To: Design
From: Engineering manager
Subject: Kick-off, hand dipping boat for 100 mm wafers

University cleanrooms and small sensor makers clean and etch silicon wafers by hand in wet benches. They need an open wafer boat with an upright handle. It holds a batch upright and apart through bath, rinse and drying. We plan 300 a year.

**Work to hold**
- At least 20 wafers to SEMI M1: 100 ± 0.5 mm diameter, 0.525 mm thick, 9.6 g each, with one flat 2.7 mm deep.
- Wafers are loaded and unloaded singly with tweezers. No cassette transfer is needed.
- Touch only the outer 5 mm of a wafer. Neighbours stay 0.5 mm apart however they lean.

**Baths and handling**
- Sulphuric acid with peroxide to 150 °C, then straight into water at 20 °C. Also nitric acid, and dilute ammonia or hydrochloric acid with peroxide to 80 °C. Oven drying to 300 °C. Hydrofluoric baths have their own carriers.
- Nothing may give off metals or trap liquid.
- Liquid is up to 140 mm deep. The grip stays 20 mm above it, and the wafers 5 mm off the tank floor.
- The boat is lifted full with one gloved finger, or with the bench's plastic hook, 15 mm across. No wafer may fall out on the hook.
- It stands, full or empty, until tilted 15 degrees.

**Size and mass**
- It fits a storage box 125 × 125 mm inside and 225 mm high.
- Empty mass is 150 g at most.

**Cost**
- Works cost under 250 euros, with no more than 3,000 euros of tooling.

**Shop and suppliers**
We are a laboratory-ware and wet-bench firm. We have plastics machining and welding, a metal shop, glass lathes and torches, saws, diamond grinding, ovens and acid cleaning. Outside we can buy mouldings, castings, laser cutting, coatings, and stock in plastics, metals, glass and ceramics.

**Design reasoning**

**1. What the boat has to bear**

I provide the 20 places asked for. Their wafers weigh 20 × 9.6 = 192 g, or 1.9 N. With an empty boat at the 150 g limit, the lift is 3.4 N. I size for 5 N, which allows for clinging liquid and a brisk start.

The other load is heat: a drop of 130 K from acid to rinse.

**2. A material for hot acid and a cold rinse**

- Stainless steel gives metals to hydrochloric acid.
- PFA plastic resists the baths, but 300 °C is past its limit of about 260 °C and it creeps. A mould for it also breaks the tooling budget.
- Borosilicate glass expands 3.3 ppm/K. A suddenly chilled surface could see about 3.3e-6 × 63,000 × 130 = 27 MPa.
- Clear fused quartz expands 0.55 ppm/K. The same sum, with a modulus of 72,000 MPa, gives 5.1 MPa, or about 6.2 MPa with restraint in both directions.

I choose fused quartz for every piece and allow 7 MPa in tension. One grade throughout lets the pieces be fused into one body, with no fastener or crevice.

**3. Four rods instead of a trough**

A slotted half-tube would hold the wafers too. With 4 mm slots and 3 mm of wall behind them it is 106 mm outside and 92 mm inside. At 75 mm long it weighs about 150 g after slotting, against 46 g for four slotted rods. The boat would come to about 240 g, and the shell would hinder the liquid.

Two lower rails alone are too few. Their slots guide a wafer over only 6.6 mm of height, so 0.475 mm of play would let its top lean about 6 mm, into its neighbours.

So there are two lower rails to carry and two upper rails to steady:

- **Lower rails:** 28 mm either side of the middle, 14 mm above the tank floor. Their slot floors slope 33 degrees toward each other and centre the wafer like a V-block. Its lowest edge is 6.6 mm above the tank floor.
- **Upper rails:** 51.2 mm either side, 51 mm up. That is 5.6 mm below the wafer's centre, so a wafer comes straight up and out. Their floors clear a 100 mm wafer by 0.5 mm and a 100.5 mm one by 0.3 mm, so it cannot wedge.

**4. Pitch and slot**

The cassette pitch of 4.76 mm is tempting. The 20 places would need 90.4 mm of slots. With plain rail ends, joints and the handle's overhang, that makes about 143 mm, too long for the box. Loading is by hand, so no cassette sets the pitch. Tweezers have 3.3 − 0.525 = 2.8 mm between upright neighbours, but only 1.25 mm where two lean together. Whether their jaws pass is to be tried before release; if not, the pitch must grow.

- **Width 1.0 mm**, with parallel walls: 0.475 mm of play, so nothing pinches.
- **Lean:** the walls guide the wafer over about 44 mm of height, and its top, with the flat up, is 48 mm above that. It leans 0.24 + 0.475 × 48/44 = 0.76 mm.
- **Pitch 3.3 mm:** two wafers leaning together, flats up, keep 3.3 − 0.525 − 1.52 = 1.25 mm. A flat turned to an upper rail reaches only into the slot's mouth, so that wafer leans further. At a pitch of 2.8 mm two such neighbours would keep about 0.3 mm, and almost nothing if they are 99.5 mm wafers. The 0.5 mm more makes that about 0.8 mm and 0.5 mm.
- **Depth 4 mm:** the upper slots take 3.5 mm of the edge, more than the 2.7 mm flat, so a badly turned wafer is still caught. Contact stays within the outer 4 mm.
- **Mouth:** flanks at 60 degrees open it to 2.2 mm to catch the edge, leaving crests of 1.1 mm.
- **Root:** radii of 0.2 mm leave 0.6 mm of flat floor under a 0.525 mm wafer.

**5. Where the handle stands**

A bail over both ends would balance the boat. But it would hang over all 20 places, and with a ring for the hook it adds a second stem and a bar, about 22 g, which takes the boat past 150 g.

I put one stem on one end frame, with a ring on top. The ring overhangs only the last three places. Those wafers are lifted 50 mm, which leaves at least 12 mm below the ring, and go out sideways.

The price is bending. Carried level, 5 N acts 44.5 mm from the stem: about 220 N·mm.

- An 8 mm rod (section modulus 50 mm³) sees 4.4 MPa, plus 0.1 MPa of direct pull.
- A 6 mm rod (21 mm³) would see 10.4 MPa and fail.

The ring is 42 mm outside, 30 mm in the bore and 6 mm thick. A large finger is about 23 mm across the knuckle and a heavy acid glove adds about 2 mm, so an 18 mm bore would take the hook but not that finger. Carried level, each side of the ring takes half the stem's moment, 110 N·mm, on a section modulus of 35 mm³: 3.1 MPa.

The ring lies in line with the rails, so on a hook it can turn until the centre of mass hangs below the ring's centre: atan(42/133) = 17.5 degrees. The wafers then lean on their slot walls.

**6. Rails and frames in the load path**

Half the carrying moment, 110 N·mm, can reach one upper rail. A 10 mm rail with a 4 mm slot keeps a D-shaped section with a modulus of at least 36 mm³ in any direction: 3.0 MPa at most. An 8 mm rail cut as deep would be only a half-round, and a sideways squeeze would stress its slot floor nearly three times as high (17 mm³ there against 48 mm³). At the slot floor I estimate about 4 MPa with the notch counted, still to be tested.

Each end frame has two crossbars, two outward-leaning struts and two feet, all of 8 mm rod. The feet stand directly below the lower rails. The lower crossbar ties those rails against the wafers' spreading push. Joints are filled solid and blended at R2.5, so they hold no liquid.

**7. Making 300 a year without a mould**

- **Rails:** drawn rod sawn to 75 mm. A boat's four are waxed side by side against one stop and slotted together, first with a diamond V wheel, then with a 1 mm wheel. This asks for straight slots open at both ends, and more than 5 mm of plain rod beside each weld. One pattern serves all four places.
- **End frame and handle frame:** saw-cut rods fused flat on graphite with filler, then annealed. Both soles are ground in one pass. This asks for stock diameter and all rods in one plane. The stem's top is spread in the flame to about 11 mm along the ring's rim.
- **Ring:** cut from 6 mm plate, rim and bore ground with R0.8 edges, then polished.

Bought in: 8 and 10 mm quartz rod, 6 mm plate, filler rod and graphite for the jig. No bought component stays in the boat as such.

**8. Order of assembly**

1. Slot, degrease, etch and rinse the rails. Fuse and anneal the frames and grind their soles.
2. Stand the end frame in the graphite jig and lay the four rails against it, datum ends first.
3. Bottom two blades in the first and last slots. They turn the rails to the wafers' centre, line up the rows within 0.1 mm and shield the slots from the flame.
4. Close with the handle frame, tack the eight rail ends, try gauge wafers, then finish the welds in diagonal order.
5. Weld the ring to the stem.
6. Anneal the whole boat and inspect it between crossed polarisers. Lap the feet if it rocks, then etch, rinse and dry.

**9. Check against the brief**

| Target | Verdict |
|---|---|
| 20 wafers | Met: 20 |
| Contact in outer 5 mm | Met: 4 mm |
| 0.5 mm between wafers however they lean | Met with flats up: 1.25 mm. If neighbouring flats face an upper rail: about 0.3 + 0.5 = 0.8 mm, but only about 0.5 mm for 99.5 mm wafers, with nothing to spare. That case is to be tested. Load flats up |
| Baths, 300 °C drying, no metals | Met: fused quartz is nearly pure silica, serves to about 1,000 °C and resists these acids; dilute ammonia at 80 °C barely etches it |
| No trapped liquid | Met by shape: open slots, solid joints. Drops held between wafer and slot walls are to be tested |
| 150 °C to 20 °C | Missed on paper, and to be tested. The 6.2 MPa is an upper bound, but added to the stem's 4.5 MPa it would pass 7 MPa. A snapped stem drops hot acid, so a bail on both end frames must replace it, its rods worked out for lift and chill together and its bar high enough for every wafer to go out sideways |
| Grip 20 mm above 140 mm of liquid | Met: ring's lowest point at 166.5 mm, 26.5 mm clear |
| Wafers 5 mm off the floor | Met: 6.6 mm |
| Finger or 15 mm hook | Met: 30 mm bore, against 15 mm for the hook and about 23 + 2 = 25 mm for a large gloved finger. The thickest is still to be tried at the bench |
| Wafers stay in on the hook | To be tested on the bail, loaded at one end. Full, it hangs level, where the single stem hangs at 17.5 degrees |
| Stands to 15 degrees | Met: soles reach 31.6 mm out, centre of mass about 55 mm up when full and 50 mm when empty, so about 30 degrees at worst |
| Box 125 × 125 × 225 mm | Met: 115.0 × 112.4 × 208.5 mm |
| 150 g empty | Met with the single stem: rails 46, frames 67, stem 12, ring 9, together 134 g. Missed with the bail: 134 + 22 = 156 g. If thinner rods, first in the bail itself, cannot win this back, I must ask whether the boat may pass 150 g |
| Cost and tooling | Not costed. Stock rod, one rail pattern and a simple jig help, but quartz, slotting, torch work, annealing and scrap, bail included, must be added up against 250 euros, and jig and wheels against 3,000 euros, before release |

Weak spots:

- The stem's T-weld carries the whole lift and needs the closest inspection. With the bail, that falls to the ring's weld.
- The boat must be carried by its handle. A 50 N squeeze at the middle of the upper rails gives up to 50 × 75/4 / 48 = 19.5 MPa at a slot floor before the notch is counted, and can break one. That would cut the hand, and rails thick enough to bear it would take the boat past 150 g. So each boat goes out with a card: load it flats up, lift it by the ring, steady it by an end frame, never squeeze the rails. A card alone doesn't prevent the injury, so this hazard stays open: I must ask whether the boat may weigh more for thicker rails.
- A chipped slot scraps the boat. A cracked weld can be fused again and annealed.

The model that follows still has the single stem, and is not released without the bail.

design.py (build123d, millimetres) builds the pieces and their assembly, and ends with product, the parts list, where each made piece names the folder of its shop programs. Its other words: joins: how the copies of a body hold; order: each copy with the way it comes from, and how far; carries: the load of its use; yearly: how many are made in a year; spec: the ratings, loads, sizes and flows of such a product.

FILE: design.py
"""Fused-quartz dipping boat with a ring handle, for 20 wafers of 100 mm."""
import math

from build123d import *


MATERIAL = "quartz glass"
WAFER_D = 100  # SEMI M1 wafer, 0.525 thick, with a flat 2.7 deep

# Rails. The boat is loaded by hand: it has a closer pitch than the 25 x 4.76 of a SEMI E1 cassette.
RAIL_D = 10
SLOT_COUNT = 20
SLOT_PITCH = 3.3  # keeps neighbours apart even with their flats to an upper rail
SLOT_DEPTH = 4  # holds a wafer whichever way its flat points
SLOT_WIDTH = 1  # a SEMI M1 wafer stands on the flat floor, with 0.475 of play between parallel walls
SLOT_ROOT_R = 0.2
MOUTH_WIDTH = 2.2
MOUTH_ANGLE = 60  # lead-in, between its two flanks

# End frames, to the axes of their rods
ROD_D = 8
FRAME_X = 44.5
LOWER_Y, LOWER_Z = 28, 14
UPPER_Y, UPPER_Z = 51.2, 51  # the upper slots take 3.5 of a wafer's edge; their floors clear it by 0.5
CROSSBAR_Y, CROSSBAR_Z = 49, 53
SOLE_CHAMFER = 0.4

# Joints, built up with filler rod
BLEND_R = 2.5
CORNER_IN = 7  # from a frame's middle plane to the rail's end
CORNER_OUT = 5
CORNER_END_R = 4
STEM_JOINT_D = 9

# Handle
RING_D = 42
RING_BORE = 30  # passes a large finger in a heavy glove, about 25
RING_THICK = 6
RING_EDGE_R = 0.8
RING_Z = 187.5
NECK = [(-4, ROD_D, ROD_D), (-1, 8.5, 7), (2, 14, 5.5)]  # the stem spreads onto the rim: height from there, width, thickness

RAIL_LENGTH = 2 * (FRAME_X - CORNER_IN)
FLOOR_Z = RAIL_D / 2 - SLOT_DEPTH
MOUTH_SLOPE = math.tan(math.radians(MOUTH_ANGLE / 2))
MOUTH_APEX_Z = RAIL_D / 2 - MOUTH_WIDTH / 2 / MOUTH_SLOPE
WAFER_Z = LOWER_Z + math.sqrt((WAFER_D / 2 + FLOOR_Z) ** 2 - LOWER_Y**2)

# Places in an end frame; its other half is their mirror image
SIDES = (1, -1)
SOLE = Vector(0, LOWER_Y, 0)
LOWER_CORNER = Vector(0, LOWER_Y, LOWER_Z)
UPPER_CORNER = Vector(0, UPPER_Y, UPPER_Z)
CROSSBAR_END = Vector(0, CROSSBAR_Y, CROSSBAR_Z)
STEM_ROOT = Vector(0, 0, CROSSBAR_Z)
STEM_TOP = Vector(0, 0, RING_Z - RING_D / 2)
RING_AT = Pos(Z=RING_Z) * Rot(X=90)  # in line with the rails, so that it turns on its hook as the boat tilts


def rail_at(y, z):
    """A rail lies along X, its slots turned to the wafers' centre."""
    return Pos(0, y, z) * Rot(X=math.degrees(math.atan2(y, WAFER_Z - z)))


def rod(start, end, ball_d=0):
    """A rod in a frame's middle plane; the flame may have melted its start to a ball."""
    plane = Plane(start, x_dir=(1, 0, 0), z_dir=end - start)
    with BuildPart() as length:
        with BuildSketch(plane):
            Circle(ROD_D / 2)
        extrude(amount=(end - start).length)
        if ball_d:
            with Locations(plane):
                Sphere(ball_d / 2)
    return length.part


def corner():
    """The joint in which a rail ends, rounded on the outside."""
    with BuildPart() as joint:
        with BuildSketch() as section:
            with Locations((-CORNER_IN, 0)):
                Rectangle(CORNER_IN + CORNER_OUT, RAIL_D / 2, align=Align.MIN)
            fillet(section.vertices().group_by(Axis.X)[-1].sort_by(Axis.Y)[-1], CORNER_END_R)
        revolve(axis=Axis.X)
    return joint.part


def make_rail():
    with BuildPart() as rail:
        with BuildSketch(Plane.YZ):
            Circle(RAIL_D / 2)
        extrude(amount=RAIL_LENGTH / 2, both=True)
        with BuildSketch(mode=Mode.PRIVATE) as slot:
            with Locations((0, FLOOR_Z)):
                RectangleRounded(SLOT_WIDTH, SLOT_DEPTH, SLOT_ROOT_R, align=(Align.CENTER, Align.MIN))
            top = MOUTH_APEX_Z + SLOT_PITCH / 2 / MOUTH_SLOPE
            Polygon((0, MOUTH_APEX_Z), (SLOT_PITCH / 2, top), (-SLOT_PITCH / 2, top), align=None)
        with BuildSketch(Plane.XZ):
            with GridLocations(SLOT_PITCH, 0, SLOT_COUNT, 1):
                add(slot.sketch)
        extrude(amount=RAIL_D, both=True, mode=Mode.SUBTRACT)
    return rail.part


def make_end_frame():
    """Two crossbars, two struts and two feet of plain rod, fused through at four corners."""
    foot = rod(SOLE, LOWER_CORNER)
    strut = rod(LOWER_CORNER, UPPER_CORNER)
    lower_crossbar = rod(Vector(0, 0, LOWER_Z), LOWER_CORNER)
    upper_crossbar = rod(CROSSBAR_END, STEM_ROOT, ball_d=ROD_D)
    with BuildPart() as frame:
        add([foot, strut, lower_crossbar, upper_crossbar, Pos(LOWER_CORNER) * corner(), Pos(UPPER_CORNER) * corner()])
        fillet(frame.edges(Select.NEW), BLEND_R)
        chamfer(frame.edges().sort_by(Axis.Z)[0], SOLE_CHAMFER)
        mirror(about=Plane.XZ)
    return frame.part


def make_ring():
    with BuildPart() as ring:
        with BuildSketch():
            Circle(RING_D / 2)
            Circle(RING_BORE / 2, mode=Mode.SUBTRACT)
        extrude(amount=RING_THICK / 2, both=True)
        fillet(ring.edges().filter_by(GeomType.CIRCLE), RING_EDGE_R)
    return ring.part


def make_handle_frame():
    """An end frame with the stem fused onto its upper crossbar."""
    with BuildPart() as frame:
        add(make_end_frame())
        add(rod(STEM_ROOT, STEM_TOP + (0, 0, NECK[0][0]), ball_d=STEM_JOINT_D))
        fillet(frame.edges(Select.NEW), BLEND_R)
        for height, width, thickness in NECK:
            with BuildSketch(Plane(STEM_TOP).offset(height)):
                Ellipse(width / 2, thickness / 2)
        loft()
        add(RING_AT * make_ring(), mode=Mode.SUBTRACT)
    return frame.part


if __name__ == "__main__":
    rail = make_rail()
    assembly = Compound(children=[
        *[rail_at(side * LOWER_Y, LOWER_Z) * rail for side in SIDES],  # Rail
        *[rail_at(side * UPPER_Y, UPPER_Z) * rail for side in SIDES],  # Rail
        Pos(X=-FRAME_X) * Rot(Z=180) * make_end_frame(),  # End frame-1
        Pos(X=FRAME_X) * make_handle_frame(),  # Handle frame-1
        Pos(X=FRAME_X) * RING_AT * make_ring(),  # Ring-1
    ])

RAILS = [f"Rail-{n}" for n in range(1, 5)]
FRAMES = ["End frame-1", "Handle frame-1"]
PIECES = ["Rail", "End frame", "Handle frame", "Ring"]

product = {
    "name": "Quartz wafer boat with handle",
    "yearly": 300,
    "pieces": {name: {"folder": name.lower().replace(" ", "_"), "material": MATERIAL, "finish": "clear"} for name in PIECES},
    # Oxy-hydrogen butt welds, necked in the flame and filled from the core outward. The frames stand on the base of a
    # graphite jig. Its two blades bottom in the first and last slots of all four rails: they turn the slots to the wafers'
    # centre, line up the rows within 0.1 and shield them from the flame. The welded boat is annealed and etched as a whole.
    "joins": [*[[rail, frame, "weld"] for frame in FRAMES for rail in RAILS], ["Ring-1", "Handle frame-1", "weld"]],
    "order": [
        {"put": ["End frame-1"]},
        {"put": RAILS, "from": [1, 0, 0], "travel": 20},
        {"put": ["Handle frame-1"], "from": [1, 0, 0], "travel": 20},
        {"put": ["Ring-1"], "from": [0, 0, 1], "travel": 20},
    ],
    "carries": [{"on": ["Rail-1", "Rail-2"], "newtons": 1.9}],  # a full load of wafers
    "spec": {
        "size": [2 * FRAME_X + CORNER_OUT + RING_D / 2, 2 * UPPER_Y + RAIL_D, RING_Z + RING_D / 2],
        "grams": 134,
        "wafer": WAFER_D,
        # All four rails take the wafers, the upper floors on a circle of 101. Only the wafer mates here: count, pitch
        # and slot width are the boat's own, and no cassette or transfer comb fits it.
        "mates": [["Rail-3", f"wafer slots {WAFER_D}", [SLOT_PITCH / 2, 0, WAFER_Z], [1, 0, 0]]],
        "wetted": [*RAILS, *FRAMES],
        "meets": ["DI water", "H2SO4", "H2O2", "HCl", "HNO3", "NH4OH"],  # ammonia only dilute and to 80 C; no HF baths
        "range_c": [20, 300],
        "loads": [{"on": "Ring-1", "newtons": 5, "way": [0, 0, 1]}],  # lifted full and wet
    },
}
